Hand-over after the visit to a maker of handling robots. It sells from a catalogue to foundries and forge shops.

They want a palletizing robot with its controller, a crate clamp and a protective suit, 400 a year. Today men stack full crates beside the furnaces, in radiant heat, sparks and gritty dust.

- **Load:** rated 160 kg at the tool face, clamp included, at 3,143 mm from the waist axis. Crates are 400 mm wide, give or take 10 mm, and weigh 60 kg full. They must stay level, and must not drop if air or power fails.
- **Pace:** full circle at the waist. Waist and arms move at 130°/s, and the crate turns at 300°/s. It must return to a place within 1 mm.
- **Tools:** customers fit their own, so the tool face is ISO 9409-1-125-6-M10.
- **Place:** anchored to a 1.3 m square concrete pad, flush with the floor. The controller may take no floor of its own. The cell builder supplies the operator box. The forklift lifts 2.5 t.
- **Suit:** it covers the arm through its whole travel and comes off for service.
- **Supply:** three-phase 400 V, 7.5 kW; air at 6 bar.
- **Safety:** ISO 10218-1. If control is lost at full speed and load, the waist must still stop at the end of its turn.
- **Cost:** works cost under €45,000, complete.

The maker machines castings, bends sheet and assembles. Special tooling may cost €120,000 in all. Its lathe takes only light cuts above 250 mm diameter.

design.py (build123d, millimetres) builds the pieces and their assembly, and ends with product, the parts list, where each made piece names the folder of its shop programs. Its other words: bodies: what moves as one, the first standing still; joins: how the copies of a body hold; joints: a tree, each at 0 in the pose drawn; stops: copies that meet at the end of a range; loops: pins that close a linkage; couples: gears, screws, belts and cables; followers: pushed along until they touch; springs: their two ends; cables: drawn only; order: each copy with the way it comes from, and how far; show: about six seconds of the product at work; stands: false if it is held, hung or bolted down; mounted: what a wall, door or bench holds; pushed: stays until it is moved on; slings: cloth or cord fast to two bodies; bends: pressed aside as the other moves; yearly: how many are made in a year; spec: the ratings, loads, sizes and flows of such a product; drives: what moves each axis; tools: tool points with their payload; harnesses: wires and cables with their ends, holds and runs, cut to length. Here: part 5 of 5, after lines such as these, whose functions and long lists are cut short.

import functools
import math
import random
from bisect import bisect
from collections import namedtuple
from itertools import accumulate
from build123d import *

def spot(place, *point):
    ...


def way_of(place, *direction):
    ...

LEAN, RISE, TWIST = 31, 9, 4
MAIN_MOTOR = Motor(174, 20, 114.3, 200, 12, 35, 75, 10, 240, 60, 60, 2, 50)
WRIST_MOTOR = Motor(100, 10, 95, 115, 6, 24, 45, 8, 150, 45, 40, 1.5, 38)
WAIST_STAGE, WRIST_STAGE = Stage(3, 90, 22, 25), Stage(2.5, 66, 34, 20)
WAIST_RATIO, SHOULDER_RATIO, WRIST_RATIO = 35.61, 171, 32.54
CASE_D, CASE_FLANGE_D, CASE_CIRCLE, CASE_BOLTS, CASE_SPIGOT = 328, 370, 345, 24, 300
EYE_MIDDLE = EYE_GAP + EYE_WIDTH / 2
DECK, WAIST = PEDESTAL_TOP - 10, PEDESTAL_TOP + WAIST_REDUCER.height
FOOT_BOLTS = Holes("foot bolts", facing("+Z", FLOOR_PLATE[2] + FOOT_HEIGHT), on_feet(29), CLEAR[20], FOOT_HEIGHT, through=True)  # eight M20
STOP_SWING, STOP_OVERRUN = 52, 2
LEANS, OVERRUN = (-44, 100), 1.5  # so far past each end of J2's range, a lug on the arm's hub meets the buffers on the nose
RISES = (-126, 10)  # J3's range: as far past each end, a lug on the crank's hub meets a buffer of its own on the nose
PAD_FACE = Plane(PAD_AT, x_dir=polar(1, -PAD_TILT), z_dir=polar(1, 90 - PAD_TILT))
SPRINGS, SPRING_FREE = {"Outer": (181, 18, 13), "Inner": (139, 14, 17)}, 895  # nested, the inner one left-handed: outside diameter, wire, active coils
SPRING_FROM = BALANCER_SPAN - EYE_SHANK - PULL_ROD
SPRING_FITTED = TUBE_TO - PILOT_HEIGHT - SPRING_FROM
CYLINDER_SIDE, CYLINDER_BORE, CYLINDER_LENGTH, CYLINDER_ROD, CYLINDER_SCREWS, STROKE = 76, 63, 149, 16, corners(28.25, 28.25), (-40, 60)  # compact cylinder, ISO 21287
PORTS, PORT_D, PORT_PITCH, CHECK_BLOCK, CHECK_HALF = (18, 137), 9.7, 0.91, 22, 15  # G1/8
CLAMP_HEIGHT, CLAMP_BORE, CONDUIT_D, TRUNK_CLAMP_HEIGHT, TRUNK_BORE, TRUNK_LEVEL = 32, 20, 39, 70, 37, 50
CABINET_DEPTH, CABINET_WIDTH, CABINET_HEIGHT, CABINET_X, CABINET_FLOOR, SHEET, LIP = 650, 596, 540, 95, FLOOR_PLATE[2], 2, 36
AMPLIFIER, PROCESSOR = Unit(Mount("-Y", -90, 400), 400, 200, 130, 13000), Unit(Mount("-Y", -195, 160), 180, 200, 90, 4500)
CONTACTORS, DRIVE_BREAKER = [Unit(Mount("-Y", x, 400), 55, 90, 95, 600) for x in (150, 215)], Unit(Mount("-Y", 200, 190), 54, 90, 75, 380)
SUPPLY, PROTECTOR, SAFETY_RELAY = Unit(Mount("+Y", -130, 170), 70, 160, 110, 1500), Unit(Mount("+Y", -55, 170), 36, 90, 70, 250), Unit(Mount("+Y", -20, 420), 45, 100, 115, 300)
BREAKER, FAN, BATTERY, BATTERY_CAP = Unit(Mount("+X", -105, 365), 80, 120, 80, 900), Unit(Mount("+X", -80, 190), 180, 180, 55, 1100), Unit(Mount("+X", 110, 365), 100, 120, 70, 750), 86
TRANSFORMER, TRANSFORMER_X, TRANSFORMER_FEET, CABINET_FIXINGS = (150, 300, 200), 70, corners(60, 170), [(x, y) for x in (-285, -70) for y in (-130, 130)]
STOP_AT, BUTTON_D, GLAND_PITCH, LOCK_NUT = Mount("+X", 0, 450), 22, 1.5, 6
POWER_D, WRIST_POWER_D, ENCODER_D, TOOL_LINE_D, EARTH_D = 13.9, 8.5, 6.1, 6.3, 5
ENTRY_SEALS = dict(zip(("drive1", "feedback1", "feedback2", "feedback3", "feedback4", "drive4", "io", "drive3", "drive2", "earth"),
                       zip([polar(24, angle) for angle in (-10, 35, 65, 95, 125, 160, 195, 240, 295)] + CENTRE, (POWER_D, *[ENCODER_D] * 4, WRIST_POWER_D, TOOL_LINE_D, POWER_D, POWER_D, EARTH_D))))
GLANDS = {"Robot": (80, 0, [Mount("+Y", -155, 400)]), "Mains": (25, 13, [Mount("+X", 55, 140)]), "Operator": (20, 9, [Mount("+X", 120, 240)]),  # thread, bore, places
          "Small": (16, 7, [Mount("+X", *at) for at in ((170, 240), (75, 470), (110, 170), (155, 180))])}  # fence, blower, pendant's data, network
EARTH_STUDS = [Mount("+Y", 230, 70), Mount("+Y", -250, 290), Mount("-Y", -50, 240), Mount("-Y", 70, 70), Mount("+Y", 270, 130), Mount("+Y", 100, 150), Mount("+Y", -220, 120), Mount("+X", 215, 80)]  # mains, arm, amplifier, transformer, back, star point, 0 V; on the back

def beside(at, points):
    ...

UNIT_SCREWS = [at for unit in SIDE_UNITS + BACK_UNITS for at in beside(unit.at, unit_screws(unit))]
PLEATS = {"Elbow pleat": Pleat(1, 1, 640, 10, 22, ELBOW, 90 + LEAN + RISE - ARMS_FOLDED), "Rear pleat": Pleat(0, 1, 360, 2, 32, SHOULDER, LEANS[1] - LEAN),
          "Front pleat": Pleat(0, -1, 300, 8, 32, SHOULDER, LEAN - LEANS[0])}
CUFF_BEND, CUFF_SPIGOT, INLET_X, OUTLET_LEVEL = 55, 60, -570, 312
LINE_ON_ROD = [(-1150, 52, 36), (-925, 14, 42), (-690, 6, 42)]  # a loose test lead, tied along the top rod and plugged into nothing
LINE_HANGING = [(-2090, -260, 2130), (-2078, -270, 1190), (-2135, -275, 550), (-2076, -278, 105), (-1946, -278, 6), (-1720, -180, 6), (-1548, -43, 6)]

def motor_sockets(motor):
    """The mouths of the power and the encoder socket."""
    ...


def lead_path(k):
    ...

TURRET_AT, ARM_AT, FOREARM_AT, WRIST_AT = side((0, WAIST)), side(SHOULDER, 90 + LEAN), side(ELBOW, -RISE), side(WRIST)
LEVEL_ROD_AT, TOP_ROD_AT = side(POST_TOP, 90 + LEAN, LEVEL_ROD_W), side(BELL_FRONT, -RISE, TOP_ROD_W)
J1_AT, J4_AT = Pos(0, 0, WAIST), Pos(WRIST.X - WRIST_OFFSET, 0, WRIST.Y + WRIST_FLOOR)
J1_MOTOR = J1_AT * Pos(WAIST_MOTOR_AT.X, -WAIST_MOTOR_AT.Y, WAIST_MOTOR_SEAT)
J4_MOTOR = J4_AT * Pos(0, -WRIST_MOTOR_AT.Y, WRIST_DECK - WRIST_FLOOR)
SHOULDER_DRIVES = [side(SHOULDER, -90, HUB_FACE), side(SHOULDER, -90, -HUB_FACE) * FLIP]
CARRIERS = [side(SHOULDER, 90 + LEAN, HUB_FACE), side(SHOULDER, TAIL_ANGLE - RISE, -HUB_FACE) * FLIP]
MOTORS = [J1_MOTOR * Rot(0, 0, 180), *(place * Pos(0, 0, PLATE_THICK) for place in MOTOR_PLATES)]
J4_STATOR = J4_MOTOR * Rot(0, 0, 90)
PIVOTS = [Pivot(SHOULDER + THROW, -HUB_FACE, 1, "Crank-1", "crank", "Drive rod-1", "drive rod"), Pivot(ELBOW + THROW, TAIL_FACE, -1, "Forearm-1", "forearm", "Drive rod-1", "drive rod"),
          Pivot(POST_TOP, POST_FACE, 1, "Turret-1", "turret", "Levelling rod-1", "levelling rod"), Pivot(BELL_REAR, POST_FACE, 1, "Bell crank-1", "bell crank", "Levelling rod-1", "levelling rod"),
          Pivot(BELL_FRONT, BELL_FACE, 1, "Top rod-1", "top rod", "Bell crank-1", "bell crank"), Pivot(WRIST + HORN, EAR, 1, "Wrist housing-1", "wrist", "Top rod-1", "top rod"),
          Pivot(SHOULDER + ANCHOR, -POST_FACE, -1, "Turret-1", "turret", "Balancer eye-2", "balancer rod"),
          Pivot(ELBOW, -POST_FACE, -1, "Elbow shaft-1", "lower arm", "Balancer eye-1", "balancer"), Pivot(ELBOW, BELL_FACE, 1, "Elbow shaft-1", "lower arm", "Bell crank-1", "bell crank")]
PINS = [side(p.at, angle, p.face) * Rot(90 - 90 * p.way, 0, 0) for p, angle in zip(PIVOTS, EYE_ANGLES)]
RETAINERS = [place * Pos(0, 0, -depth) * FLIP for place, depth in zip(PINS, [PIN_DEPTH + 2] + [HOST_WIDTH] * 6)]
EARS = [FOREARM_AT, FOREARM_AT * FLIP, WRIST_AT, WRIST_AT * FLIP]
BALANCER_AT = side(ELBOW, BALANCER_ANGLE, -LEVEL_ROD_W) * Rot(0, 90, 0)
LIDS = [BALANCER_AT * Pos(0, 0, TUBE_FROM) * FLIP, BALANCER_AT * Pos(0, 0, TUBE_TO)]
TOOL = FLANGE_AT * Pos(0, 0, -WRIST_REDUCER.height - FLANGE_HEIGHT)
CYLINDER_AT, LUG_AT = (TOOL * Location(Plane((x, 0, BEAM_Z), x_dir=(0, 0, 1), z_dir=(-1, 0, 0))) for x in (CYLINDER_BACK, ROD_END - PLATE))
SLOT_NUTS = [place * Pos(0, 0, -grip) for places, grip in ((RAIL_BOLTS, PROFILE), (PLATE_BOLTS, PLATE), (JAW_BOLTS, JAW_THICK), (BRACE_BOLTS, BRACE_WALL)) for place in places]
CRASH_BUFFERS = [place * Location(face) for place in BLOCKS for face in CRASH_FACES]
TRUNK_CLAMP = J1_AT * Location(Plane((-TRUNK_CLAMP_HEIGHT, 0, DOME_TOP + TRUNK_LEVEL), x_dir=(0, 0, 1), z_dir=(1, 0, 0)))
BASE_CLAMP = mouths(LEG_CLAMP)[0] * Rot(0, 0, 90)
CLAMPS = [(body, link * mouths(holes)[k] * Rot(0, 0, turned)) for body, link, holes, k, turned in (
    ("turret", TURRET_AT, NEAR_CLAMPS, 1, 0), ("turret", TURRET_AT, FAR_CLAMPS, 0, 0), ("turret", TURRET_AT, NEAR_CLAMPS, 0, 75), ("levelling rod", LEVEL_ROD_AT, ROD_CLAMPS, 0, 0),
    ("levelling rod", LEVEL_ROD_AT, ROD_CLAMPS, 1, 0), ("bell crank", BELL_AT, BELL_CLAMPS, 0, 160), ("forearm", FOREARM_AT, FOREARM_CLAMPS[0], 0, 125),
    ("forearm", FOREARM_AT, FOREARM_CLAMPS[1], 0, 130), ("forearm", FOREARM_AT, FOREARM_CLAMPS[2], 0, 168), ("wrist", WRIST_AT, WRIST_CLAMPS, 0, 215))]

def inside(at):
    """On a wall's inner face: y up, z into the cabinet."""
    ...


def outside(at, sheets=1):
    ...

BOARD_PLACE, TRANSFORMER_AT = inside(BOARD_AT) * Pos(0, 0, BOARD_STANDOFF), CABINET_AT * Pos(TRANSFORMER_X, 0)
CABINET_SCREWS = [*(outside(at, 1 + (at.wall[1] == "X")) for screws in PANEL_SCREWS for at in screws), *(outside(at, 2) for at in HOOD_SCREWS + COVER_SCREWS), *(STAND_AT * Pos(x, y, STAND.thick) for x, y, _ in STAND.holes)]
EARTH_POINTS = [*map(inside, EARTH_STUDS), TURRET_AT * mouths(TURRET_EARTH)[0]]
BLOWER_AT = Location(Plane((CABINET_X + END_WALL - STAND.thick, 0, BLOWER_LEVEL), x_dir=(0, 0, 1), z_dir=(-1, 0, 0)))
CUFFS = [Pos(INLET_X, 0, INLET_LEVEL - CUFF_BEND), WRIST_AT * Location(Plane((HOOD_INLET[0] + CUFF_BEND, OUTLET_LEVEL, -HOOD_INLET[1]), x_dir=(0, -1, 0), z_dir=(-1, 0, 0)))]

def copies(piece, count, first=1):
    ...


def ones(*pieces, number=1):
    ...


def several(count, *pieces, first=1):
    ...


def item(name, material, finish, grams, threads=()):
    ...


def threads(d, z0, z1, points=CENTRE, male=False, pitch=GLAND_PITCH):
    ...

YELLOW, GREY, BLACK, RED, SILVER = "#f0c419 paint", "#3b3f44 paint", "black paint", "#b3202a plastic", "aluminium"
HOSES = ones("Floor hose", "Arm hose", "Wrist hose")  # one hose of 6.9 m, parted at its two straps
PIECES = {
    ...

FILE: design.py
    "Cabinet washer": item("toothed lock washer DIN 6797 A 5.3", "steel", "zinc steel", 0.3), "Outlet plug": item("sealing screw plug M10", "steel", "zinc steel", 10, threads(10, 0, -10, male=True)),
    "Ear shim": item("shim ring 85 x 95 x 0.5", "steel", "steel", 5), "Pivot shim": item("shim ring 72 x 80 x 0.5", "steel", "steel", 4),
    # The two sensor leads hang unplugged; at work, extension leads take them to the valve box's inputs.
    **{f"{name} sensor lead": item(f"piston sensor with groove clip and moulded lead, {length} long", "TPU", "black rubber", length // 20) for name, length in (("Long", 800), ("Short", 450))},
    "Sensor plug": item("M12 sensor plug", "PA6", "#c9a91c plastic", 20),
    "Hose strap": item("hook-and-loop strap 28 mm", "fabric", "black fabric", 25), "Cuff band": item("hook-and-loop band 14 mm", "fabric", "black fabric", 8), "Lead tie": item("hook-and-loop tie 14 mm", "fabric", "black fabric", 8),
    "Hose cuff": item("aluminised duct elbow 90 mm", "fabric", SILVER, 90),
    **{piece[:-2]: item(f"corrugated fabric air duct 90 mm, {length} m", "fabric", "#c9a91c plastic", round(600 * length)) for piece, length in zip([*HOSES, "Blower hose-1"], (4.5, 0.6, 1.8, 0.9))},
}

LEAVES = [copies(name, pleat.leaves) for name, pleat in PLEATS.items()]
SPRING_COPIES, GREASE_PORTS = [f"{name} spring-1" for name in SPRINGS], ("Grease nipple", "Outlet plug")
MOTOR_CASE = ("Main motor stator", "Main motor brake", "Main motor encoder")
EAR_TURNING = ("Ear seal", "Ear bearing cup", "Ear shim")
PIVOT_BEARINGS = [*(ones("Pivot bearing cones", "Pivot bearing cups", number=k) for k in range(1, len(PIVOTS))), ones("Hub bearing inner", "Hub bearing outer")]
BODIES = {
    "base": ["Floor plate-1"],
    "turret": [*ones("Turret", "Waist reducer case", "Waist gear bearing outer", "Waist O-ring", "Waist seal", "Cable bracket", "Trunk clamp", "Stop dog"), *copies("Waist case bolt", 12), *several(3, *MOTOR_CASE, *GREASE_PORTS, "Main motor O-ring"),
               *copies("Main motor screw", 12), *several(2, "Shoulder reducer case", "Shoulder O-ring", "Motor plate", "Motor pocket"), *several(4, "Buffer", "Dog bolt"), *copies("Buffer", 2, 7),
               *copies("Ring bolt", 2 * CASE_BOLTS), *ones("Earth washer", "Earth stud", number=len(EARTH_POINTS)), *copies("Bracket screw", 3), *ones("Left turret cover", "Right turret cover", "Hose strap"), *LEAVES[1]],
    "stop ring": ["Stop ring-1"],
    "J1 gear": [*ones("Waist gear", "Waist gear bearing inner", "Waist reducer input"), *copies("Waist gear screw", 6)],
    "J1 rotor": ones("Main motor rotor", "Waist pinion") + ones("Pin retainer", "Retainer screw", number=8),
    "J2 rotor": ["Main motor rotor-2", "Shoulder reducer input-1", "Draw bolt-1"],
    "J3 rotor": ["Main motor rotor-3", "Shoulder reducer input-2", "Draw bolt-2"],
    "lower arm": [*ones("Lower arm", "Shoulder reducer carrier", "Elbow shaft", "Bearing spacer", "Support bearing outer", "Hub seal"), "Grease nipple-6", *copies("Carrier bolt", 12), *copies("Buffer", 2, 5), *copies("Ear bearing cone", 2)],
    "crank": ["Crank-1", "Support bearing inner-1", "Hub V-ring-1", "Shoulder reducer carrier-2", *copies("Carrier bolt", 12, 13)],
    "drive rod": ["Drive rod-1"],
    "forearm": [*ones("Forearm", "Wrist shaft", "Left elbow cover", "Right elbow cover", "Left forearm sleeve", "Right forearm sleeve"), *several(2, "Elbow cap", "Elbow seal"), *copies("Ear cap screw", 8),
                *several(2, *EAR_TURNING), *copies("Ear bearing cone", 2, 3), "Bearing spacer-2", *LEAVES[0]],
    "bell crank": ones("Bell crank", "Bell crank cover", "Bell cover back"),
    "levelling rod": [*ones("Levelling rod", "Rod sleeve", "Rod sleeve back"), *copies("Rod boot", 2)],
    "top rod": ones("Top rod", "Top rod sleeve", "Top sleeve back", "Lead tie"),
    "balancer": [*ones("Balancer tube", "Balancer head", "Balancer gland", "Balancer bush", "Balancer eye", "Balancer bolt", "Breather"), *SPRING_COPIES, *copies("Balancer screw", 12), "Grease nipple-5",
                 *ones("Left arm cover", "Right arm cover"), *LEAVES[2], "Hose strap-2", *HOSES[1:]],  # cloth and hose hang between their neighbours, and only lie on the balancer
    "balancer rod": [*ones("Balancer rod", "Balancer piston", "Balancer stud", "Wear band", "Spring guide"), "Balancer eye-2", "Balancer bolt-2", *copies("Balancer screw", 2, 13)],
    "wrist": [*ones("Wrist housing", "Wrist reducer case", "Wrist gear bearing outer", "Wrist O-ring", "Wrist seal", "Wrist motor stator", "Wrist motor brake", "Wrist motor encoder", "Valve box", "Left wrist hood", "Right wrist hood"), "Hose cuff-2", "Cuff band-2",
              *copies("Wrist case bolt", 6), *copies("Wrist motor screw", 4), *copies("Valve box screw", 2), *ones(*GREASE_PORTS, number=4), "Wrist motor O-ring-1", *copies("Wrist cap", 2), *copies("Ear cap screw", 8, 9),
              *several(2, *EAR_TURNING, first=3)],
    "J4 gear": [*ones("Wrist gear", "Wrist gear bearing inner", "Wrist reducer input"), *copies("Wrist gear screw", 6)],
    "J4 rotor": ones("Wrist motor rotor", "Wrist pinion") + ones("Pin retainer", "Retainer screw", number=9),
    "flange": [*ones("Tool flange", "Wrist reducer carrier", "Wrist tube", "Adapter plate", "Cylinder plate", "Jaw plate", "Cylinder body", "Long sensor lead", "Short sensor lead"),
               *ones("Centring ring", "Check valve block"), *copies("Plate screw", 8), *copies("Slot nut", 6, 15), *copies("Slot nut", 6, 27), *several(10, "Slot nut", "Guide nut", "Guide screw"),
               *several(6, "Flange screw", "Adapter screw", "Corner screw", "Strip nut"), *several(4, "Beam washer", "Beam screw", "Cylinder screw", "Jaw screw", "Corner bracket"),
               *several(2, "Clamp rail", "Cross beam", "Guide rail", "Grip strip", "Sensor plug", "Flange dowel", "Banjo bolt")],
    "jaw": [*ones("Moving beam", "Cylinder rod", "Rod lug", "Rod screw"), "Jaw plate-2", *several(2, "Guide carriage", "Carriage plate", "Lug screw"), *copies("Carriage screw", 8),
            *copies("Jaw screw", 4, 5), *several(4, "Slide cheek", "Cheek screw"), *copies("Grip strip", 2, 3), *copies("Slot nut", 4, 11), *copies("Slot nut", 6, 21), *copies("Strip nut", 6, 7)],
}
for number, (pivot, (inner, outer)) in enumerate(zip(PIVOTS, PIVOT_BEARINGS), 1):
    BODIES[pivot.host_body] += [inner, *ones("End washer", "End bolt", *["Pivot pin", "Pin retainer", "Retainer screw"] * (number < 8), number=number)]
    BODIES[pivot.eye_body] += [outer, *ones("Pivot seal", "Pivot shim", "Pivot cap", number=number), *copies("Pivot cap screw", 3, 3 * number - 2)]
CLAMP_COPIES = copies("Cable clamp", 2) + copies("Conduit clamp", 2) + copies("Cable clamp", 6, 3)
for clamp, (body, _) in zip(CLAMP_COPIES, CLAMPS):
    BODIES[body].append(clamp)

PRESSED = [*(ones(f"{name} gear bearing inner", f"{name} gear") for name in ("Waist", "Wrist")),
           ("Waist tube-1", "Waist reducer carrier-1"), ("Wrist tube-1", "Wrist reducer carrier-1"), ("Waist seal-1", "Turret-1"), ("Wrist seal-1", "Wrist housing-1"),
           ("Elbow shaft-1", "Lower arm-1"), ("Wrist shaft-1", "Forearm-1"), ("Elbow seal-1", "Elbow cap-1"), ("Elbow seal-2", "Elbow cap-2"), ("Balancer bush-1", "Balancer gland-1"),
           ("Support bearing inner-1", "Crank-1"), ("Support bearing outer-1", "Lower arm-1"), ("Hub seal-1", "Lower arm-1"), ("Hub V-ring-1", "Crank-1"), *((pin, "Pedestal-1") for pin in copies("Stop pin", 2)), ("Deck dowel-1", "Waist reducer carrier-1"),
           ("Centring ring-1", "Adapter plate-1"), ("Flange dowel-1", "Adapter plate-1"), ("Flange dowel-2", "Wrist reducer carrier-1"), *((stud, "Cabinet chassis-1") for stud in copies("Transformer stud", 4)),
           ("Sensor plug-1", "Long sensor lead-1"), ("Sensor plug-2", "Short sensor lead-1")]  # the plugs come moulded onto their leads
for number, pivot in enumerate(PIVOTS, 1):
    pin = f"Pivot pin-{number}" if number < 8 else pivot.host
    PRESSED += [(f"Pivot seal-{number}", pivot.eye), (PIVOT_BEARINGS[number - 1][0], pin), *[(pin, pivot.host)] * (number < 8)]
for number, (shaft, housing) in enumerate([("Elbow shaft-1", "Forearm-1")] * 2 + [("Wrist shaft-1", "Wrist housing-1")] * 2, 1):
    PRESSED += [(f"Ear bearing cone-{number}", shaft), (f"Ear seal-{number}", housing)]
SEWN = [("Skirt panel-1", "Far skirt panel-1"), *(ones(f"Left {piece}", f"Right {piece}") for piece in ("turret cover", "arm cover", "elbow cover", "forearm sleeve", "wrist hood")),
        *(pair for leaves in LEAVES for pair in zip(leaves, leaves[1:])), ("Hose cuff-1", "Blower hose-1"), ("Cuff band-3", "Hose cuff-1"),
        *((leaves[end], f"{hand} {piece} cover-1") for leaves, pieces in zip(LEAVES, (("elbow", "arm"), ("arm", "turret"), ("turret", "arm"))) for end, piece in zip((0, -1), pieces) for hand in ("Left", "Right")),
        ("Motor pocket-1", "Left turret cover-1"), ("Motor pocket-2", "Right turret cover-1"), ones("Bell crank cover", "Bell cover back"), ones("Top rod sleeve", "Top sleeve back"), ones("Lead tie", "Top sleeve back"),
        *((piece, "Rod sleeve back-1") for piece in ("Rod sleeve-1", "Rod boot-1", "Rod boot-2")), ("Hose strap-1", "Right turret cover-1"), ("Hose strap-2", "Right arm cover-1"),
        ("Hose cuff-1", "Skirt panel-1"), ("Hose cuff-1", "Floor hose-1"), ("Hose cuff-2", "Right wrist hood-1"), ("Hose cuff-2", "Wrist hose-1"), *(ones("Cuff band", "Hose cuff", number=k) for k in (1, 2))]
GLUED = [("Skirt panel-1", "Stop block-2"), ("Far skirt panel-1", "Stop block-1"), ("Left elbow cover-1", "Forearm-1"), ("Motor pocket-1", "Main motor encoder-2"), ("Motor pocket-2", "Main motor encoder-3"),
         ("Left forearm sleeve-1", "Forearm-1"), ("Left wrist hood-1", "Wrist cap-1"), ("Top sleeve back-1", "Top rod-1"), ("Rod sleeve back-1", "Levelling rod-1"), ("Bell cover back-1", "Bell crank-1")]
JOINS = [*([*pair, "press"] for pair in PRESSED), *([*pair, "sew"] for pair in SEWN), *([*pair, "glue"] for pair in GLUED),
         *([f"Hose strap-{k + 1}", length, "tie"] for k in range(2) for length in HOSES[k:k + 2]), ["Cuff band-1", "Floor hose-1", "tie"], ["Cuff band-2", "Wrist hose-1", "tie"],
         *([band, "Blower hose-1", "tie"] for band in copies("Cuff band", 2, 3)), ["Filter mat-1", "Vent cover-1", "glue"],
         *([sensor, "Cylinder body-1", "clamp"] for sensor in ones("Long sensor lead", "Short sensor lead")),
         *([outrigger, "Floor plate-1", "weld"] for outrigger in copies("Outrigger", 2))]  # MIG

UP, DOWN, NEAR, FAR, FRONT, REAR = [0, 0, 1], [0, 0, -1], [0, -1, 0], [0, 1, 0], [-1, 0, 0], [1, 0, 0]


def hinge(name, on, moves, place, axis=NEAR, **more):
    return {"name": name, "type": "hinge", "on": on, "moves": moves, "at": spot(place), "axis": axis, **more}


def in_eye(k):
    return PINS[k] * Pos(0, 0, EYE_MIDDLE)


JOINTS = [hinge("J1", "base", "turret", J1_AT, UP, range=[-180, 180]), hinge("stop ring", "base", "stop ring", Pos(0, 0, DECK + 5), UP, range=[-STOP_SWING, STOP_SWING]),
          hinge("J2", "turret", "lower arm", CARRIERS[0], range=[lean - LEAN for lean in LEANS], after={"J3": -23 - RISE}),
          hinge("J3", "turret", "crank", CARRIERS[1], FAR, range=[rise - RISE for rise in RISES], after={"J2": 63 - LEAN}),
          hinge("elbow", "lower arm", "forearm", FOREARM_AT), hinge("crank pin", "crank", "drive rod", in_eye(0)), hinge("bell crank", "lower arm", "bell crank", in_eye(8)),
          hinge("post pin", "turret", "levelling rod", in_eye(2)), hinge("top rod pin", "bell crank", "top rod", in_eye(4)), hinge("wrist pivot", "forearm", "wrist", WRIST_AT),
          hinge("balancer eye", "lower arm", "balancer", in_eye(7)),
          {"name": "balancer stroke", "type": "slide", "on": "balancer", "moves": "balancer rod", "at": spot(LIDS[1]), "axis": way_of(BALANCER_AT), "range": [-47, 287]},
          hinge("J4", "wrist", "flange", J4_AT, UP, range=[-270 - TWIST, 270 - TWIST]),
          {"name": "clamp", "type": "slide", "on": "flange", "moves": "jaw", "at": spot(CYLINDER_AT), "axis": way_of(TOOL, 1, 0, 0), "range": STROKE},
          hinge("J1 gear", "turret", "J1 gear", J1_AT, UP), hinge("J1 rotor", "turret", "J1 rotor", J1_MOTOR, UP), hinge("J2 rotor", "turret", "J2 rotor", MOTORS[1]),
          hinge("J3 rotor", "turret", "J3 rotor", MOTORS[2], FAR), hinge("J4 gear", "wrist", "J4 gear", J4_AT, UP), hinge("J4 rotor", "wrist", "J4 rotor", J4_MOTOR, UP)]
COUPLES = [{"follows": "J1 gear", "drive": "J1", "ratio": WAIST_RATIO, "between": ["Waist reducer input-1", "Waist reducer carrier-1"], "unit": True},
           {"follows": "J1 rotor", "drive": "J1 gear", "ratio": -WAIST_STAGE.wheel / WAIST_STAGE.pinion, "between": ["Waist pinion-1", "Waist gear-1"]},
           *({"follows": f"J{k + 1} rotor", "drive": f"J{k + 1}", "ratio": SHOULDER_RATIO, "between": ones("Shoulder reducer input", "Shoulder reducer carrier", number=k), "unit": True} for k in (1, 2)),
           {"follows": "J4 gear", "drive": "J4", "ratio": -WRIST_RATIO, "between": ["Wrist reducer input-1", "Wrist reducer carrier-1"], "unit": True},
           {"follows": "J4 rotor", "drive": "J4 gear", "ratio": -WRIST_STAGE.wheel / WRIST_STAGE.pinion, "between": ["Wrist pinion-1", "Wrist gear-1"]}]


def put(way, travel, *steps):
    """One step for each copy, or list of copies, that comes in the same way."""
    return [{"put": [step] if isinstance(step, str) else step, "from": way, "travel": travel} for step in steps]


def group(name, *steps):
    return [{"group": name, "steps": [step for some in steps for step in some]}]


def from_outside(places, numbers, *pieces):
    """Screws, with their washers, or nuts: those of each wall go on together."""
    ways = [way_of(places[k - 1]) for k in numbers]
    return [step for n, way in enumerate(ways) if way not in ways[:n] for step in put(way, 25, *([f"{piece}-{k}" for k, own in zip(numbers, ways) if own == way] for piece in pieces))]


def screw_down(first, count):
    return from_outside(CABINET_SCREWS, range(first, first + count), "Cabinet washer", "Cabinet screw")


def through_arch(x, y):
    """The way of a foot bolt: up, aside and out through the nearer arch of the pedestal."""
    return [[0, 0, 80], [-x / 3, 0, 0], [0, y / 2, 0]] if abs(y) > abs(x) else [[0, 0, 80], [0, -y / 3, 0], [x / 2, 0, 0]]


def stop_block(k):
    """Its two buffers are screwed in first."""
    return [*group(f"stop block {k}", put(UP, 60, f"Stop block-{k}"), *(put(way_of(CRASH_BUFFERS[n - 1]), 30, f"Crash buffer-{n}") for n in (2 * k - 1, 2 * k))), *put(UP, 100, f"@stop block {k}")]


def pinned(host):
    """A loose casting gets its pivot pins on the bench press, and their retainers."""
    return put(UP, 100, host) + [step for k, (pivot, pin, retainer) in enumerate(zip(PIVOTS, PINS, RETAINERS), 1) if pivot.host == host
                                 for step in put(way_of(pin), 130, f"Pivot pin-{k}") + put(way_of(retainer), 62, *ones("Pin retainer", "Retainer screw", number=k))]


def close_pivots(*numbers):
    """Seal, bearings, end washer and cap go into the link's eye; the pin's end thread draws the bearings on."""
    return [step for k in numbers for step in put(way_of(PINS[k - 1]), 130, f"Pivot seal-{k}", PIVOT_BEARINGS[k - 1], *ones("End washer", "End bolt", "Pivot shim", "Pivot cap", number=k), copies("Pivot cap screw", 3, 3 * k - 2))]


def close_ears(first, cap):
    """Both bearings are pressed on while the shaft's other end is open for the anvil; then shims and caps close the ears."""
    ears = [(k, way_of(EARS[k - 1])) for k in (first, first + 1)]
    return [*put(FAR, 280, f"Bearing spacer-{(first + 1) // 2}"),
            *(step for k, way in ears for step in put(way, 280, f"Ear seal-{k}", ones("Ear bearing cone", "Ear bearing cup", number=k))),
            *(step for k, way in ears for step in put(way, 280, f"Ear shim-{k}", f"{cap}-{k - first + 1}", copies("Ear cap screw", 4, 4 * k - 3)))]


def shoulder_drive(k):
    """The input gear comes loose with its reducer, and is drawn onto the motor's shaft before the motor goes in."""
    return [*group(f"J{k + 1} motor", put(way_of(SHOULDER_DRIVES[k - 1], 0, 0, -1), 70, ones(*MOTOR_CASE, "Main motor rotor", number=k + 1), *ones("Shoulder reducer input", "Draw bolt", number=k))),
            *put(way_of(SHOULDER_DRIVES[k - 1]), 220, ones("Shoulder reducer case", "Shoulder reducer carrier", number=k), copies("Carrier bolt", 12, 12 * k - 11), *ones("Shoulder O-ring", "Motor plate", number=k),
                 copies("Ring bolt", 24, 24 * k - 23), ones(*GREASE_PORTS, number=k + 1), f"Main motor O-ring-{k + 1}", f"@J{k + 1} motor", copies("Main motor screw", 4, 4 * k + 1))]


def hollow_drive(name, motor, k, dowel):
    """The reducer with its dowel, gear and tube, and the motor with its pinion, built aside."""
    return [*group(f"{name} reducer", put(DOWN, 40, ones(*(f"{name} reducer {part}" for part in ("case", "carrier", "input"))), dowel),
                   put(UP, 220, f"{name} gear-1", copies(f"{name} gear screw", 6), ones(f"{name} gear bearing inner", f"{name} gear bearing outer"), *ones(f"{name} tube", f"{name} O-ring"))),
            *group(f"{name} motor", put(DOWN, 80, ones(*(f"{motor} motor {part}" for part in ("stator", "rotor", "brake", "encoder"))), f"{name} pinion-1", *ones("Pin retainer", "Retainer screw", number=len(RETAINERS) + k)))]


def jaw_nuts(jaw):
    """The nuts of a jaw's screws, in the order in which they slide into its beam."""
    return [f"Slot nut-{k}" for k in sorted(range(15 + 6 * jaw, 21 + 6 * jaw), key=lambda k: SLOT_NUTS[k - 1].position.Y)]


SIDE_SCREWS = sum(at.wall != "+X" for at in UNIT_SCREWS)
ALONG, BACK_ALONG = way_of(BALANCER_AT), way_of(BALANCER_AT, 0, 0, -1)
TOOL_X, TOOL_BACK, TOOL_Y = way_of(TOOL, 1, 0, 0), way_of(TOOL, -1, 0, 0), way_of(TOOL, 0, 1, 0)
SUIT = [*ones("Skirt panel", "Far skirt panel"), *(f"{hand} {piece}-1" for piece in ("forearm sleeve", "wrist hood", "elbow cover", "arm cover", "turret cover") for hand in ("Left", "Right")), *copies("Motor pocket", 2),
        *ones("Bell cover back", "Bell crank cover", "Top sleeve back", "Top rod sleeve", "Rod sleeve back", "Rod sleeve"), *copies("Rod boot", 2), *(leaf for leaves in LEAVES for leaf in leaves)]
ORDER = [
    *put(UP, 100, "Floor plate-1", copies("Outrigger", 2)), *put(DOWN, 50, copies("Levelling foot", 2)),
    *group("back", put(FRONT, 100, "Cabinet back-1", ones("Main breaker", "Fan", "Battery box"), "Earth washer-8", "Earth stud-8"),
           put(REAR, 80, copies("Unit screw", len(UNIT_SCREWS) - SIDE_SCREWS, SIDE_SCREWS + 1), "Stop button-1", "Earth nut-8", ones("Mains gland", "Operator gland") + copies("Small gland", 4)),
           put(FRONT, 60, ones("Button nut", "Mains gland nut", "Operator gland nut") + copies("Small gland nut", 4))),
    *group("controller", put(DOWN, 30, "Cabinet chassis-1", copies("Transformer stud", 4)), from_outside(EARTH_POINTS, range(1, 8), "Earth washer", "Earth stud"),
           from_outside([*map(outside, EARTH_STUDS)], range(1, 8), "Earth nut"), put(UP, 600, "Transformer-1", copies("Transformer nut", 4)),
           put(UP, 500, *ones("Processor unit", "Power supply", "Circuit protector", "Drive breaker"), copies("Contactor", 2), *ones("Servo amplifier", "Safety relay")),
           from_outside([*map(outside, UNIT_SCREWS)], range(1, SIDE_SCREWS + 1), "Unit screw"),
           put(NEAR, 40, copies("Board spacer", 8)), put(FAR, 25, copies("Board screw", 8)), put(NEAR, 60, "Stop board-1", copies("Board screw", 8, 9)),
           put(REAR, 150, "@back"), screw_down(1, 6), put(FRONT, 60, "Cabinet frame-1"), screw_down(7, 6)),
    *group("pedestal", put(UP, 60, "Pedestal-1", copies("Stop pin", 2))), *put(UP, 700, "@pedestal"),
    *({"put": [copy], "path": through_arch(*at)} for k, at in enumerate(FOOT_BOLTS.points, 1) for copy in ones("Foot washer", "Foot bolt", number=k)),
    *put(REAR, 800, "@controller"), {"put": copies("Cabinet bolt", 4), "path": [[0, 0, 110], [-600, 0, 0]]}, *put(REAR, 16, "Leg clamp-1"),
    *hollow_drive("Waist", "Main", 1, "Deck dowel-1"), *group("waist", pinned("Turret-1"), put(DOWN, 250, "@Waist reducer", copies("Waist case bolt", 12), "Stop dog-1", copies("Dog bolt", 4))),
    *stop_block(1), *stop_block(2), *put(UP, 200, copies("Block bolt", 6), "Stop ring-1", "@waist"), *put(DOWN, 110, copies("Deck washer", 12), copies("Deck bolt", 12)),
    *put(FRONT, 50, [*copies("Buffer", 2), "Buffer-7"]), *put(REAR, 50, [*copies("Buffer", 2, 3), "Buffer-8"]),
    *group("trunk clamp", put(REAR, 40, "Cable bracket-1", "Trunk clamp-1"), put(FRONT, 40, "Bracket screw-3")),
    *put(UP, 700, "Waist seal-1", "Main motor O-ring-1", "@Waist motor", copies("Main motor screw", 4), ones(*GREASE_PORTS), "Earth washer-9", "Earth stud-9", "@trunk clamp", copies("Bracket screw", 2)),
    *group("lower arm", put(FAR, 120, "Lower arm-1", "Hub seal-1", ones("Support bearing inner", "Support bearing outer")), put(way_of(ARM_AT, 0, 1, 0), 30, "Grease nipple-6")),
    *group("arms", pinned("Crank-1"), put(NEAR, 100, "Drive rod-1"), close_pivots(1), put(NEAR, 200, "Hub V-ring-1", "@lower arm")),  # warmed to 60 C, the hub slides onto the spigot
    *put(UP, 700, "@arms"), *shoulder_drive(2), *shoulder_drive(1), *put(way_of(ARM_AT, *PAD_FACE.z_dir), 50, copies("Buffer", 2, 5)),
    # On the crane, the forearm enters the drive rod's eye with its tail pin, and is then swung down over the head of the lower arm.
    *group("forearm", pinned("Forearm-1")), {"put": ["@forearm"], "turn": {"at": spot(PINS[1]), "axis": FAR, "angle": 30}, "from": NEAR, "travel": 300},
    *put(NEAR, 620, "Elbow shaft-1"), *close_ears(1, "Elbow cap"), *put(NEAR, 150, "Elbow seal-1"), *put(FAR, 200, "Elbow seal-2"), *close_pivots(2),
    *hollow_drive("Wrist", "Wrist", 2, "Flange dowel-2"),
    *group("wrist", pinned("Wrist housing-1"), put(DOWN, 200, "@Wrist reducer", copies("Wrist case bolt", 6), "Tool flange-1", copies("Flange screw", 6)),
           put(UP, 400, "Wrist seal-1", "Wrist motor O-ring-1", "@Wrist motor", copies("Wrist motor screw", 4), ones(*GREASE_PORTS, number=4), "Valve box-1", copies("Valve box screw", 2))),
    *put(FRONT, 300, "@wrist"), *put(NEAR, 320, "Wrist shaft-1"), *close_ears(3, "Wrist cap"),
    *group("top rod", pinned("Top rod-1")), *group("bell crank", pinned("Bell crank-1")),
    *put(NEAR, 150, "@top rod"), *close_pivots(6), *put(NEAR, 150, "@bell crank"), *close_pivots(9, 5), *put(NEAR, 150, "Levelling rod-1"), *close_pivots(3, 4),
    *group("plunger", put(BACK_ALONG, 300, "Balancer rod-1", "Spring guide-1", "Balancer piston-1", "Balancer bolt-2", copies("Balancer screw", 2, 13)), [{"put": ["Wear band-1"], "in_place": "opened"}]),
    *group("balancer", put(ALONG, 800, "Balancer eye-1", "Balancer head-1", "Balancer bolt-1", "Balancer tube-1"), put(BACK_ALONG, 50, copies("Balancer screw", 6), "Breather-1"),
           put(ALONG, 800, "@plunger", *SPRING_COPIES, "Balancer gland-1", "Balancer bush-1", copies("Balancer screw", 6, 7), "Balancer stud-1", "Balancer eye-2"), put(way_of(BALANCER_AT, 0, 1, 0), 30, "Grease nipple-5")),  # closed in a press, against 7.2 kN
    *put(FAR, 200, "@balancer"), *close_pivots(8, 7),  # a split spacer on its rod holds it at length until both pins are in
    *(step for clamp, (_, place) in zip(CLAMP_COPIES, CLAMPS) for step in put(way_of(place), 16, clamp)),
    *put(FAR, 40, "Robot cable gland-1"), {"put": ["Robot gland nut-1"], "path": [[0, -100, 0], [-500, 0, 0]]},
    {"put": ["Cabinet hood-1"], "path": [[0, 0, 35], [800, 0, 0]]}, *screw_down(13, 8), *put(UP, 30, "Blower stand-1"), *screw_down(29, 4),
    *put(FRONT, 90, "Suit blower-1"), *put(REAR, 30, copies("Unit screw", 4, len(UNIT_SCREWS) + 1)),
    *group("door", put(FRONT, 30, "Cabinet door-1", copies("Door handle", 2)), put(REAR, 30, copies("Unit screw", 4, len(UNIT_SCREWS) + 5))), *group("vent", put(REAR, 30, "Vent cover-1", "Filter mat-1")),
    *put(FRONT, 300, "@vent", "@door"), *screw_down(21, 8),
    *group("moving jaw", put(TOOL_Y, 450, "Moving beam-1", *copies("Slot nut", 4, 11), *jaw_nuts(1)),
           put(TOOL_X, 100, "Jaw plate-2", copies("Jaw screw", 4, 5), "Rod lug-1", copies("Lug screw", 2), copies("Grip strip", 2, 3)), put(TOOL_BACK, 100, copies("Strip nut", 6, 7))),
    *group("fixed jaw", put(TOOL_Y, 450, "Cross beam-1", *jaw_nuts(0)), put(TOOL_BACK, 100, "Jaw plate-1", copies("Jaw screw", 4), copies("Grip strip", 2)), put(TOOL_X, 100, copies("Strip nut", 6))),
    *group("cylinder", put(TOOL_BACK, 60, "Cylinder plate-1", ones("Cylinder body", "Cylinder rod")), put(TOOL_X, 80, copies("Cylinder screw", 4), "Cross beam-2"),
           put(TOOL_Y, 450, "Slot nut-31", *copies("Slot nut", 2, 9), "Slot nut-32"), put(TOOL_BACK, 60, copies("Plate screw", 2, 5)), put(TOOL_Y, 50, "Check valve block-1", copies("Banjo bolt", 2))),
    *group("frame", put(DOWN, 60, copies("Clamp rail", 2)), put(TOOL_X, 620, *([f"Guide nut-{k}", f"Guide nut-{k + 5}"] for k in range(1, 6)), *(copies("Slot nut", 2, k) for k in (5, 7, 29, 3, 27, 1))),
           put(DOWN, 50, copies("Guide rail", 2), copies("Guide screw", 10)), put(TOOL_BACK, 160, copies("Guide carriage", 2)),
           put(DOWN, 100, copies("Carriage plate", 2), copies("Carriage screw", 8), "@moving jaw", "@cylinder", "@fixed jaw", copies("Beam washer", 4), copies("Beam screw", 4)),
           [{"put": copies("Corner bracket", 4), "path": [[0, 0, -60], [-40, 0, 0], [0, 0, -300]]}], put(DOWN, 60, copies("Corner screw", 4)), put(TOOL_BACK, 40, copies("Corner screw", 2, 5), copies("Plate screw", 2, 7)),
           put(UP, 100, copies("Slide cheek", 4), copies("Cheek screw", 4)), put(TOOL_BACK, 50, "Rod screw-1")),
    *group("adapter", put(UP, 40, "Adapter plate-1", "Centring ring-1", "Flange dowel-1")), *put(DOWN, 100, "@adapter", copies("Adapter screw", 6), "@frame"), *put(UP, 30, copies("Plate screw", 4)),
    {"put": ones("Long sensor lead", "Short sensor lead"), "in_place": "threaded"}, *(step for k in (0, 1) for step in put(way_of(TOOL, *lead_path(k).tangent_at(1)), 30, f"Sensor plug-{k + 1}")),
    *({"put": [copy], "in_place": "opened"} for copy in SUIT),  # each panel is opened at its closure and wrapped round its link
    *({"put": pair, "in_place": "tied"} for pair in (copies("Hose cuff", 2), copies("Hose strap", 2))), *({"put": [length], "in_place": "threaded"} for length in ["Blower hose-1", *HOSES]), {"put": [*copies("Cuff band", 4), "Lead tie-1"], "in_place": "tied"}]


def test_lead():
    """The points of the suit's test lead, each with the way it runs there."""
    points = [Vector(p) for p in [spot(TOP_ROD_AT, *p) for p in LINE_ON_ROD] + LINE_HANGING]
    runs = [(b - a).normalized() for a, b in zip(points, points[1:])]
    return [(list(p), list((a + b).normalized())) for p, a, b in zip(points, runs[:1] + runs, runs + runs[-1:])]


def end(copy, by, at, out, **more):
    return {"on": copy, "by": by, "at": list(at), "out": list(out), **more}


def on_unit(copy, sizes, by, along, z, **more):
    """An end on the free face of a unit in the cabinet, so far from its middle."""
    place = inside(*beside(sizes.at, [(along, z)]))
    return end(copy, by, spot(place, 0, 0, sizes.depth), way_of(place), **({"row": way_of(place, 1, 0, 0), "pitch": 9} if by == "ferrule" else {}) | more)


def on_transformer(y):
    return end("Transformer-1", "ferrule", spot(TRANSFORMER_AT, 0, y, SHEET + TRANSFORMER[2] + 20), UP, row=FAR, pitch=9)


def on_board(ref, **more):
    return {"board": "Stop board-1", "ref": ref, "keyed": "coding pins", **more}


def on_stud(number, out):
    return end(f"Earth stud-{number}", "ring M8", spot(EARTH_POINTS[number - 1], 0, 0, 10), out, row=way_of(EARTH_POINTS[number - 1]))


def held(number):
    place = CLAMPS[number - 1][1]
    return {"by": CLAMP_COPIES[number - 1], "at": spot(place, 0, 0, CLAMP_HEIGHT), "along": way_of(place, 1, 0, 0)}


def in_gland(name, number=1):
    place = outside(GLANDS[name.split()[0]][2][number - 1])
    return {"by": f"{name} gland-{number}", "at": spot(place, 0, 0, 10), "along": way_of(place)}


def in_seal(name):
    at = Vector(ENTRY_SEALS[name][0])
    return {"by": "Robot cable gland-1", "after": "Robot cable gland-1", "at": spot(outside(*GLANDS["Robot"][2]), at.X, at.Y, 10), "along": FAR}


def to_cell(hold):
    """Where a cable from the cabinet's back goes into the floor."""
    return {"by": "open", "at": [620, hold["at"][1], 20], "out": UP}


def wires(cores, size, amps, to="b", first=1):
    return [[net, f"a.{first + k}", f"{to}.{k + 1}", f"{size} mm2 {colour}", amps * (net != "PE")] for k, (net, colour) in enumerate(cores)]


def link(name, a, b, length, cores, size, amps, *points):
    """Single wires between two units of the cabinet."""
    return {"name": name, "after": "@back", "ends": {"a": a, "b": b}, "runs": [{"via": ["a", length, *points, "b"], "cover": "ties", "dressed": bool(points)}], "wires": wires(cores, size, amps)}


def phases(name):
    return [(f"{name}{k}", colour + " 600 V") for k, colour in enumerate(("brown", "black", "grey"), 1)]


def cable(kind, d, start, finish, cores):
    return {"kind": kind, "d": d, "from": start, "to": finish, "cores": [[net, str(pin), str(pin), colour, amps] for pin, (net, colour, amps) in enumerate(cores, 1)]}


def cell_cable(name, a, hold, within, beyond, sort):
    """A cable from the cabinet to the cell; within: its length and way up to the gland."""
    return {"name": name, "after": "Cabinet bolt-1", "ends": {"a": {**a, "fitted_in_place": True}, "b": to_cell(hold)}, "holds": {"gland": hold}, "runs": [["a", *within, "gland", beyond, "b"]], "cables": [sort]}


def signals(*nets):
    """Control wires: blue for 0 V, red for a supply, white and numbered for the others."""
    return [(net, "blue" if net == "0V" else "red" if "24" in net else "white") for net in nets]


def motor_cables(k):
    kind, d, amps, pair = ("4x6+2x1", POWER_D, 20, 1) if k < 4 else ("4x1.5+2x0.75", WRIST_POWER_D, 9, 0.75)
    power = [(f"U{k}", "brown", amps), (f"V{k}", "black", amps), (f"W{k}", "grey", amps), (*EARTH[0], 0), (f"BK{k}", f"red {pair} mm2", 0.9), ("0V", f"blue {pair} mm2", 0.9)]
    signal = [("+5V", "red 0.5 mm2", 0.3), ("0V", "blue 0.5 mm2", 0.3), (f"DATA{k}+", "green", 0.02), (f"DATA{k}-", "yellow", 0.02), ("+6V", "pink", 0.01), ("0V", "grey", 0.01)]
    return cable(kind + " screened robot cable", d, f"drive{k}", f"motor{k}", power), cable("6x0.25 screened robot cable, twisted pairs", ENCODER_D, f"feedback{k}", f"encoder{k}", signal)


def motor_ends(k, name, number, motor, place, way):
    plug, (power, signal), out = "M40 6" if k < 4 else "M17 6", motor_sockets(motor), way_of(place, 1, 0, 0)
    within = {"keyed": f"insert turned to position {k}"}
    return {f"motor{k}": end(f"{name} motor stator-{number}", plug, spot(place, *power), out, exit=way), f"encoder{k}": end(f"{name} motor encoder-{number}", "M12 8", spot(place, *signal), out, exit=way),
            f"drive{k}": on_unit("Servo amplifier-1", AMPLIFIER, plug, 56 * k - 205, -20, **within), f"feedback{k}": on_unit("Servo amplifier-1", AMPLIFIER, "M12 8", 40 * k - 165, 45, **within)}


# Mains 3 x 400 V: 16 A breaker, transformer. Its earth core goes straight to a stud; arm, amplifier, transformer, back, star point and 0 V each have an earth wire and a stud of their own.
# 3 x 200 V: 22 A breaker, two contactors in series, then the amplifier, which drives each motor and reads its encoder (5 V, and 6 V from the battery box).
# 24 V, 10 A: 6 A protector, power supply, fuses on the stop board, then processor, amplifier logic, fan, suit blower, pendant, contactor coils and, through the amplifier's plugs, the four brakes.
# Air, 6 bar: through the arm to the valve on the wrist, and through the hollow wrist to the check valves on the cylinder.
# The operator box (stop, reset, start, mode key) with its teach pendant hangs outside the fence, a cabinet of its own: its cables end open, like those of fence and network.
# Both channels of the safety relay run through the stop buttons of cabinet, operator box and pendant, and then, by the mode key, through the fence switch or the pendant's enabling switch.
# It feeds each contactor and the brake relays by a contact of its own, and closes again only at the reset button, through the break contacts of both contactors and both brake relays.
DC, EARTH = [("+24V", "red"), ("0V", "blue")], [("PE", "green-yellow")]
ENTRY_LENGTHS = [(420, 365), (465, 340), (455, 325), (455, 312), (465, 300), (455, 297), (460, 305), (405, 320), (405, 350), (165, 325)]  # inside the cabinet, and on to the clamp on the leg
# In a sleeve against chafing, the trunk winds a little over half way round J1's axis on its way up the pedestal, so that the turn is spread over 1.7 m, mostly as bending.
TRUNK_LOOP = [[-200, 440, 720], [-205, 280, 780], [-215, 20, 790], [-130, -180, 810], [40, -190, 870], [75, -70, 980], [0, 0, 1120]]
ROBOT_HARNESS = {
    "name": "Robot", "after": CLAMP_COPIES[-1],

    "ends": {**motor_ends(1, "Main", 1, MAIN_MOTOR, MOTORS[0], [0, 0.5, -0.866]), **motor_ends(2, "Main", 2, MAIN_MOTOR, MOTORS[1], FAR), **motor_ends(3, "Main", 3, MAIN_MOTOR, MOTORS[2], NEAR),
             **motor_ends(4, "Wrist", 1, WRIST_MOTOR, J4_STATOR, [0.8, 0, -0.6]), "earth": on_stud(2, UP), "frame": on_stud(9, FRONT),
             "io": on_unit("Servo amplifier-1", AMPLIFIER, "M12 8", -65, -75, keyed="B-coded"), "tool": end("Valve box-1", "M12 8", spot(WRIST_AT, -396, 50, -60), FAR, exit=[0.8, 0.6, 0]),
             "air": {"by": "open", "at": [620, -190, 20], "out": UP}, "valve": end("Valve box-1", "fitting", spot(WRIST_AT, -396, 95, -60), FAR)},
    "holds": {**{f"{name} seal": in_seal(name) for name in ENTRY_SEALS}, "leg": {"by": "Leg clamp-1", "at": spot(BASE_CLAMP, 0, 0, CLAMP_HEIGHT), "along": UP},
              "trunk": {"by": "Trunk clamp-1", "at": spot(TRUNK_CLAMP, 0, 0, TRUNK_CLAMP_HEIGHT), "along": UP}, **{f"c{k}": held(k) for k in range(1, len(CLAMPS) + 1)}},
    "runs": [*([name, within, f"{name} seal", beyond, "leg"] for name, (within, beyond) in zip(ENTRY_SEALS, ENTRY_LENGTHS)),
             ["air", 1940, [560, -170, 380], [455, -150, 490], [430, -130, 610], [330, -100, 720], [250, 60, 730], [150, 300, 610], [40, 440, 470], [-120, 488, 430], "leg"],
             {"via": ["leg", 1700, *TRUNK_LOOP, "trunk"], "cover": "sleeve"},
             ["trunk", 160, "motor1"], ["trunk", 370, [-30, 60, 1580], "encoder1"], ["trunk", 315, [-70, -40, 1460], [-140, -95, 1400], "frame"],
             ["trunk", 500, [-25, -90, 1490], [-60, -215, 1440], "c1"], ["c1", 385, [-340, -275, 1420], "motor2"], ["c1", 520, [-335, -275, 1430], [-335, -460, 1490], "encoder2"],
             ["trunk", 520, [10, 90, 1490], [-20, 225, 1460], "c2"], ["c2", 385, [-340, 275, 1420], "motor3"], ["c2", 505, [-335, 275, 1430], [-335, 460, 1490], "encoder3"],
             {"via": ["trunk", 430, [20, -90, 1470], [60, -215, 1480], "c3"], "cover": "ties"},
             {"via": ["c3", 815, [215, -285, 1730], [300, -345, 1850], [270, -365, 1985], [130, -362, 2000], "c4"], "cover": "grey conduit 29"}, {"via": ["c4", 690, "c5"], "cover": "ties"},
             {"via": ["c5", 645, [-430, -362, 2870], [-600, -330, 2975], "c6", 860, [-980, -200, 2880], [-1080, -175, 2740], [-1220, -155, 2740], "c7"], "cover": "grey sleeve"},
             {"via": ["c7", 240, "c8", 535, [-1600, 112, 2980], "c9", 650, [-2200, 165, 2850], [-2320, 185, 2830], "c10"], "cover": "ties"},
             ["c10", 195, "motor4"], ["c10", 265, "encoder4"], ["c10", 350, [-2550, 205, 2925], "tool"], ["c10", 410, [-2550, 200, 2945], [-2670, 150, 2980], "valve"]],
    "wires": [["PE", "earth.1", "frame.1", "6 mm2 green-yellow flex"]],
    "cables": [*(each_cable for k in range(1, 5) for each_cable in motor_cables(k)), {"kind": "PU hose 8x5", "d": 8, "from": "air", "to": "valve"},
               cable("8x0.25 robot cable", TOOL_LINE_D, "io", "tool", [("+24V", "brown", 0.5), ("0V", "blue", 0.5), *((net, colour, 0.1) for net, colour in zip(("RO1", "RO2", "RO3", "RI1", "RI2", "RI3"), ("white", "green", "yellow", "grey", "pink", "red")))])]}
NETWORK, PORT_Y = {"kind": "Cat6", "d": 6, "from": "a", "to": "b"}, (CYLINDER_SIDE + CHECK_BLOCK) / 2
HARNESSES = [
    ROBOT_HARNESS,
    *({"name": f"Clamp {stroke}", "after": "Plate screw-1", "cables": [{"kind": "PU hose 6x4, black", "d": 6, "from": "valve", "to": "port"}],
       "ends": {"valve": end("Valve box-1", "fitting", spot(WRIST_AT, -390, 140, -25 * sign), UP), "port": end("Check valve block-1", "fitting", spot(CYLINDER_AT, -CHECK_HALF, PORT_Y, along), DOWN)},
       "runs": [["valve", length, spot(WRIST_AT, -325, 265, -15 * sign), spot(J4_AT, 0, 7 * sign, 200), spot(TOOL, 0, 7 * sign, 0), spot(TOOL, -25, 32 + 14 * sign, -36), spot(CYLINDER_AT, 18, PORT_Y + 34, along - 45), spot(CYLINDER_AT, -34, PORT_Y + 26, along - 26), "port"]]}
      for stroke, sign, along, length in (("open", 1, 85, 900), ("shut", -1, 115, 930))),
    {"name": "Mains", "after": "Cabinet bolt-1",
     "ends": {"supply": to_cell(in_gland("Mains")), "a": {"by": "strip", "at": spot(inside(*GLANDS["Mains"][2]), 0, 0, 50), "along": FRONT}, "b": on_unit("Main breaker-1", BREAKER, "ferrule", 0, 35), "earth": on_stud(1, FRONT)},
     "holds": {"gland": in_gland("Mains")},
     "runs": [["supply", 275, "gland", 62, "a"], {"via": ["a", 410, [300, 40, 250], [270, -40, 400], "b"], "cover": "sleeve"}, ["a", 480, [325, 30, 130], [345, -10, 70], [320, 120, 55], "earth"]],
     "cables": [cable("4x2.5 cable 600 V", 12, "supply", "a", [(net, colour, 11 * (net != "PE")) for net, colour in phases("L") + EARTH])], "wires": wires(phases("L"), 2.5, 11) + wires(EARTH, 2.5, 0, "earth", 4)},
    link("Primary", on_unit("Main breaker-1", BREAKER, "ferrule", 0, -35), on_transformer(-20), 250, phases("T"), 2.5, 11),
    link("Secondary", on_transformer(-75), on_unit("Drive breaker-1", DRIVE_BREAKER, "ferrule", 0, -30), 245, phases("S"), 6, 22),
    link("Contactor feed", on_unit("Drive breaker-1", DRIVE_BREAKER, "ferrule", 0, 30), on_unit("Contactor-2", CONTACTORS[1], "ferrule", 0, -30), 200, phases("F"), 6, 22),
    link("Contactor bridge", on_unit("Contactor-2", CONTACTORS[1], "ferrule", 0, 30), on_unit("Contactor-1", CONTACTORS[0], "ferrule", 0, 30), 90, phases("K"), 6, 22),
    link("Amplifier feed", on_unit("Contactor-1", CONTACTORS[0], "ferrule", 0, -30), on_unit("Servo amplifier-1", AMPLIFIER, "ferrule", 160, -70), 125, phases("A"), 6, 22),
    link("Amplifier earth", on_stud(3, REAR), on_unit("Servo amplifier-1", AMPLIFIER, "ferrule", 100, -88), 205, EARTH, 6, 0),
    link("Transformer earth", on_stud(4, UP), on_transformer(-112), 285, EARTH, 6, 0),
    link("Back earth", on_stud(5, FRONT), on_stud(8, UP), 140, EARTH, 6, 0),
    link("Star point", on_transformer(105), on_stud(6, UP), 250, [("N>PE", "green-yellow")], 6, 0),
    link("0 V bond", on_unit("Power supply-1", SUPPLY, "ferrule", -20, 20), on_stud(7, UP), 180, [("0V>PE", "green-yellow")], 2.5, 0),
    link("Protector feed", on_transformer(50), on_unit("Circuit protector-1", PROTECTOR, "ferrule", 0, 30), 255, phases("S")[:2], 6, 1.5),
    link("Supply feed", on_unit("Circuit protector-1", PROTECTOR, "ferrule", 0, -30), on_unit("Power supply-1", SUPPLY, "ferrule", 0, -60), 120, phases("P")[:2], 1.5, 1.5),
    link("24 V", on_board("J1"), on_unit("Power supply-1", SUPPLY, "ferrule", 10, 65), 310, [("VIN", "red"), DC[1]], 1.5, 8.5),
    link("Stop button", on_board("J2"), end("Stop button-1", "ferrule", spot(inside(STOP_AT), 0, 0, 50 - SHEET), FRONT, row=FAR, pitch=5), 315, signals("TEST1", "STOP1", "TEST2", "STOP2"), 1, 0.05),
    link("Safety inputs", on_board("J10"), on_unit("Safety relay-1", SAFETY_RELAY, "ferrule", 0, -38, pitch=5), 275, signals("+24V", "0V", "TEST1", "TEST2", "CH1", "CH2", "RESET"), 1, 0.2),
    link("Safety outputs", on_board("J11"), on_unit("Safety relay-1", SAFETY_RELAY, "ferrule", 0, 38, pitch=5), 150, signals("S24", "KM1", "S24", "KM2", "S24", "SAFE"), 1, 3.6),
    link("Processor", on_board("J4"), on_unit("Processor unit-1", PROCESSOR, "ferrule", 55, 85, pitch=5), 580, signals("+24V", "0V", "RELEASE1", "RELEASE2", "SAFE", "BRAKE", "START", "TEACH"), 1, 1.5),
    link("Brake feed", on_board("J5"), on_unit("Servo amplifier-1", AMPLIFIER, "ferrule", 110, 70), 455, [*DC, ("BRAKE", "orange")], 1, 3.6),
    link("Battery", on_unit("Battery box-1", BATTERY, "lead", -30, -20), on_unit("Servo amplifier-1", AMPLIFIER, "ferrule", 170, 0), 345, [("+6V", "pink"), DC[1]], 0.5, 0.04),
    link("Fan", on_board("J6"), on_unit("Fan-1", FAN, "lead", 70, 70), 380, DC, 1, 0.75),
    {"name": "Contactor coils", "after": "@back", "ends": {"a": on_board("J3"), **{f"km{k}": on_unit(f"Contactor-{k}", CONTACTORS[k - 1], "ferrule", 0, 0) for k in (1, 2)}},
     "runs": [{"via": ["a", length, to], "cover": "ties"} for length, to in ((485, "km1"), (495, "km2"))],
     "wires": [wire for k in (1, 2) for wire in wires(signals(f"KM{k}", "0V", f"LOOP{k}", f"LOOP{k + 1}"), 1, 0.17, f"km{k}", 4 * k - 3)]},
    cell_cable("Fence", on_board("J7"), in_gland("Small"), [240], 360, cable("4x1 cable", 7, "a", "b", [(net, colour, 0.05) for net, colour in (("AUTO1", "brown"), ("CH1", "white"), ("AUTO2", "black"), ("CH2", "grey"))])),
    cell_cable("Operator box", on_board("J9"), in_gland("Operator"), [300], 360,
               cable("12x0.5 cable", 9, "a", "b", [(*core, 0.6) for core in signals("P24", "0V", "STOP1", "STOP2", "AUTO1", "AUTO2", "CH1", "CH2", "P24", "LOOP1", "START", "TEACH")])),
    *(cell_cable(name, on_unit("Processor unit-1", PROCESSOR, "RJ45", 50, z, keyed="coloured boots"), in_gland("Small", k), [within, [-20, -50, 130 + z], [40 - z / 2, 110, 45], [130, 220 + z / 2, 42], [290, 170 + z, 110 + z / 2]], beyond, NETWORK)
      for name, k, z, within, beyond in (("Pendant data", 3, 0, 890, 300), ("Network", 4, 30, 910, 305))),
    {"name": "Blower", "after": "Cabinet bolt-1", "ends": {"a": on_board("J8", fitted_in_place=True), "b": end("Suit blower-1", "ferrule", spot(BLOWER_AT, 0, 52, 45), FAR, row=REAR, pitch=5)},
     "holds": {"gland": in_gland("Small", 2)}, "runs": [["a", 250, "gland", 285, [462, 105, 570], [420, 125, 650], "b"]], "cables": [cable("2x1 cable", 6.5, "a", "b", [(*core, 1) for core in DC])]},
    {"name": "Servo bus", "after": "@back", "ends": {"a": on_unit("Processor unit-1", PROCESSOR, "RJ45", -50, 40), "b": on_unit("Servo amplifier-1", AMPLIFIER, "RJ45", -155, -80)},
     "runs": [["a", 190, "b"]], "cables": [NETWORK]}]
product = {
    "name": "Four-axis palletizing robot in an aluminised suit",
    "yearly": 400,
    "pieces": PIECES,
    "bodies": BODIES,
    "joins": JOINS,
    "joints": JOINTS,
    "loops": [{"between": [PIVOTS[k].eye_body, PIVOTS[k].host_body], "at": spot(in_eye(k)), "axis": NEAR} for k in (1, 3, 5, 6)],
    "couples": COUPLES,
    "followers": [{"joint": "stop ring", "between": ["Stop ring-1", "Stop dog-1"], "pushed": True}],
    "stops": [{"joint": "stop ring", "at": sign * STOP_SWING, "between": ["Stop ring-1", f"Crash buffer-{k}"]} for k, sign in ((1, 1), (4, -1))],
    # Rated and peak: the lower of what the motor gives through its gearing and what the reducer bears.
    # Within the arms' limits, weight and payload ask 3000 N m of J3 and 6750 of J2, which the balancer brings down to 2900.
    "drives": [{"joint": "J1", "by": ["Main motor stator-1", "Main motor rotor-1"], "rated": 3130, "peak": 7840, "speed": 130, "brake": True},
               {"joint": "J2", "by": ["Main motor stator-2", "Main motor rotor-2"], "rated": 4100, "peak": 11000, "speed": 130, "brake": True},
               {"joint": "J3", "by": ["Main motor stator-3", "Main motor rotor-3"], "rated": 4100, "peak": 11000, "speed": 135, "brake": True},
               {"joint": "J4", "by": ["Wrist motor stator-1", "Wrist motor rotor-1"], "rated": 400, "peak": 1200, "speed": 300, "brake": True},
               {"joint": "clamp", "by": ["Cylinder body-1", "Cylinder rod-1"], "rated": 1680, "peak": 1870, "speed": 200}],
    "tools": [{"on": "Tool flange-1", "at": spot(TOOL), "payload_kg": 160}],  # with the 27 kg clamp, whose pads hold a 60 kg box three times over
    "springs": [{"copy": spring, "from": ["balancer rod", spot(BALANCER_AT, 0, 0, SPRING_FROM)], "to": ["balancer", spot(BALANCER_AT, 0, 0, SPRING_FROM + SPRING_FITTED)]} for spring in SPRING_COPIES],
    "slings": [["Left arm cover-1", "turret", "forearm"], ["Right arm cover-1", "turret", "forearm"], ["Floor hose-1", "base", "turret"], ["Arm hose-1", "turret", "balancer"], ["Wrist hose-1", "balancer", "wrist"],
               ["Front pleat-1", "turret", "balancer"]],
    "bends": [[leaf, "Drive rod-1"] for leaf in LEAVES[1]],  # leaning far back, it pushes the cloth before it
    "harnesses": HARNESSES,
    # The test lead hangs from the top rod and trails on the floor; its loose end goes with the turret
    "cables": [{"d": 10, "finish": "black rubber", "through": [[body, point, way] for body, (point, way) in zip(["top rod"] * len(LINE_ON_ROD) + ["turret"] * len(LINE_HANGING), test_lead())]}],
    "order": ORDER,
    "show": [{"move": {"J1": -35, "J2": 7, "J3": -40, "J4": 35, "clamp": STROKE[0]}, "seconds": 1.5}, {"move": {"clamp": STROKE[1]}, "seconds": 0.5},
             {"move": {"J1": 0, "J2": -18, "J3": -18, "J4": -45}, "seconds": 1.2}, {"move": {"J1": 40, "J2": 4, "J3": -34, "J4": -130}, "seconds": 1.3},
             {"move": {"clamp": STROKE[0]}, "seconds": 0.5}, {"move": {"J1": 0, "J2": 0, "J3": 0, "J4": 0, "clamp": 0}, "seconds": 1.4}],
    "stands": False,
    "mounted": ["Floor plate-1"],
    "spec": {"grams": 2070000, "volts": 400, "watts": 7500,  # 1940 kg with pedestal and controller; 130 kg for clamp, suit, hose and outriggers is an estimate
             "flows": [{"of": "air", "bar": 0.002, "in": spot(BLOWER_AT, 0, 0, -65), "out": spot(CUFFS[1], CUFF_BEND + CUFF_SPIGOT - 8, 0, CUFF_BEND)}]},
}
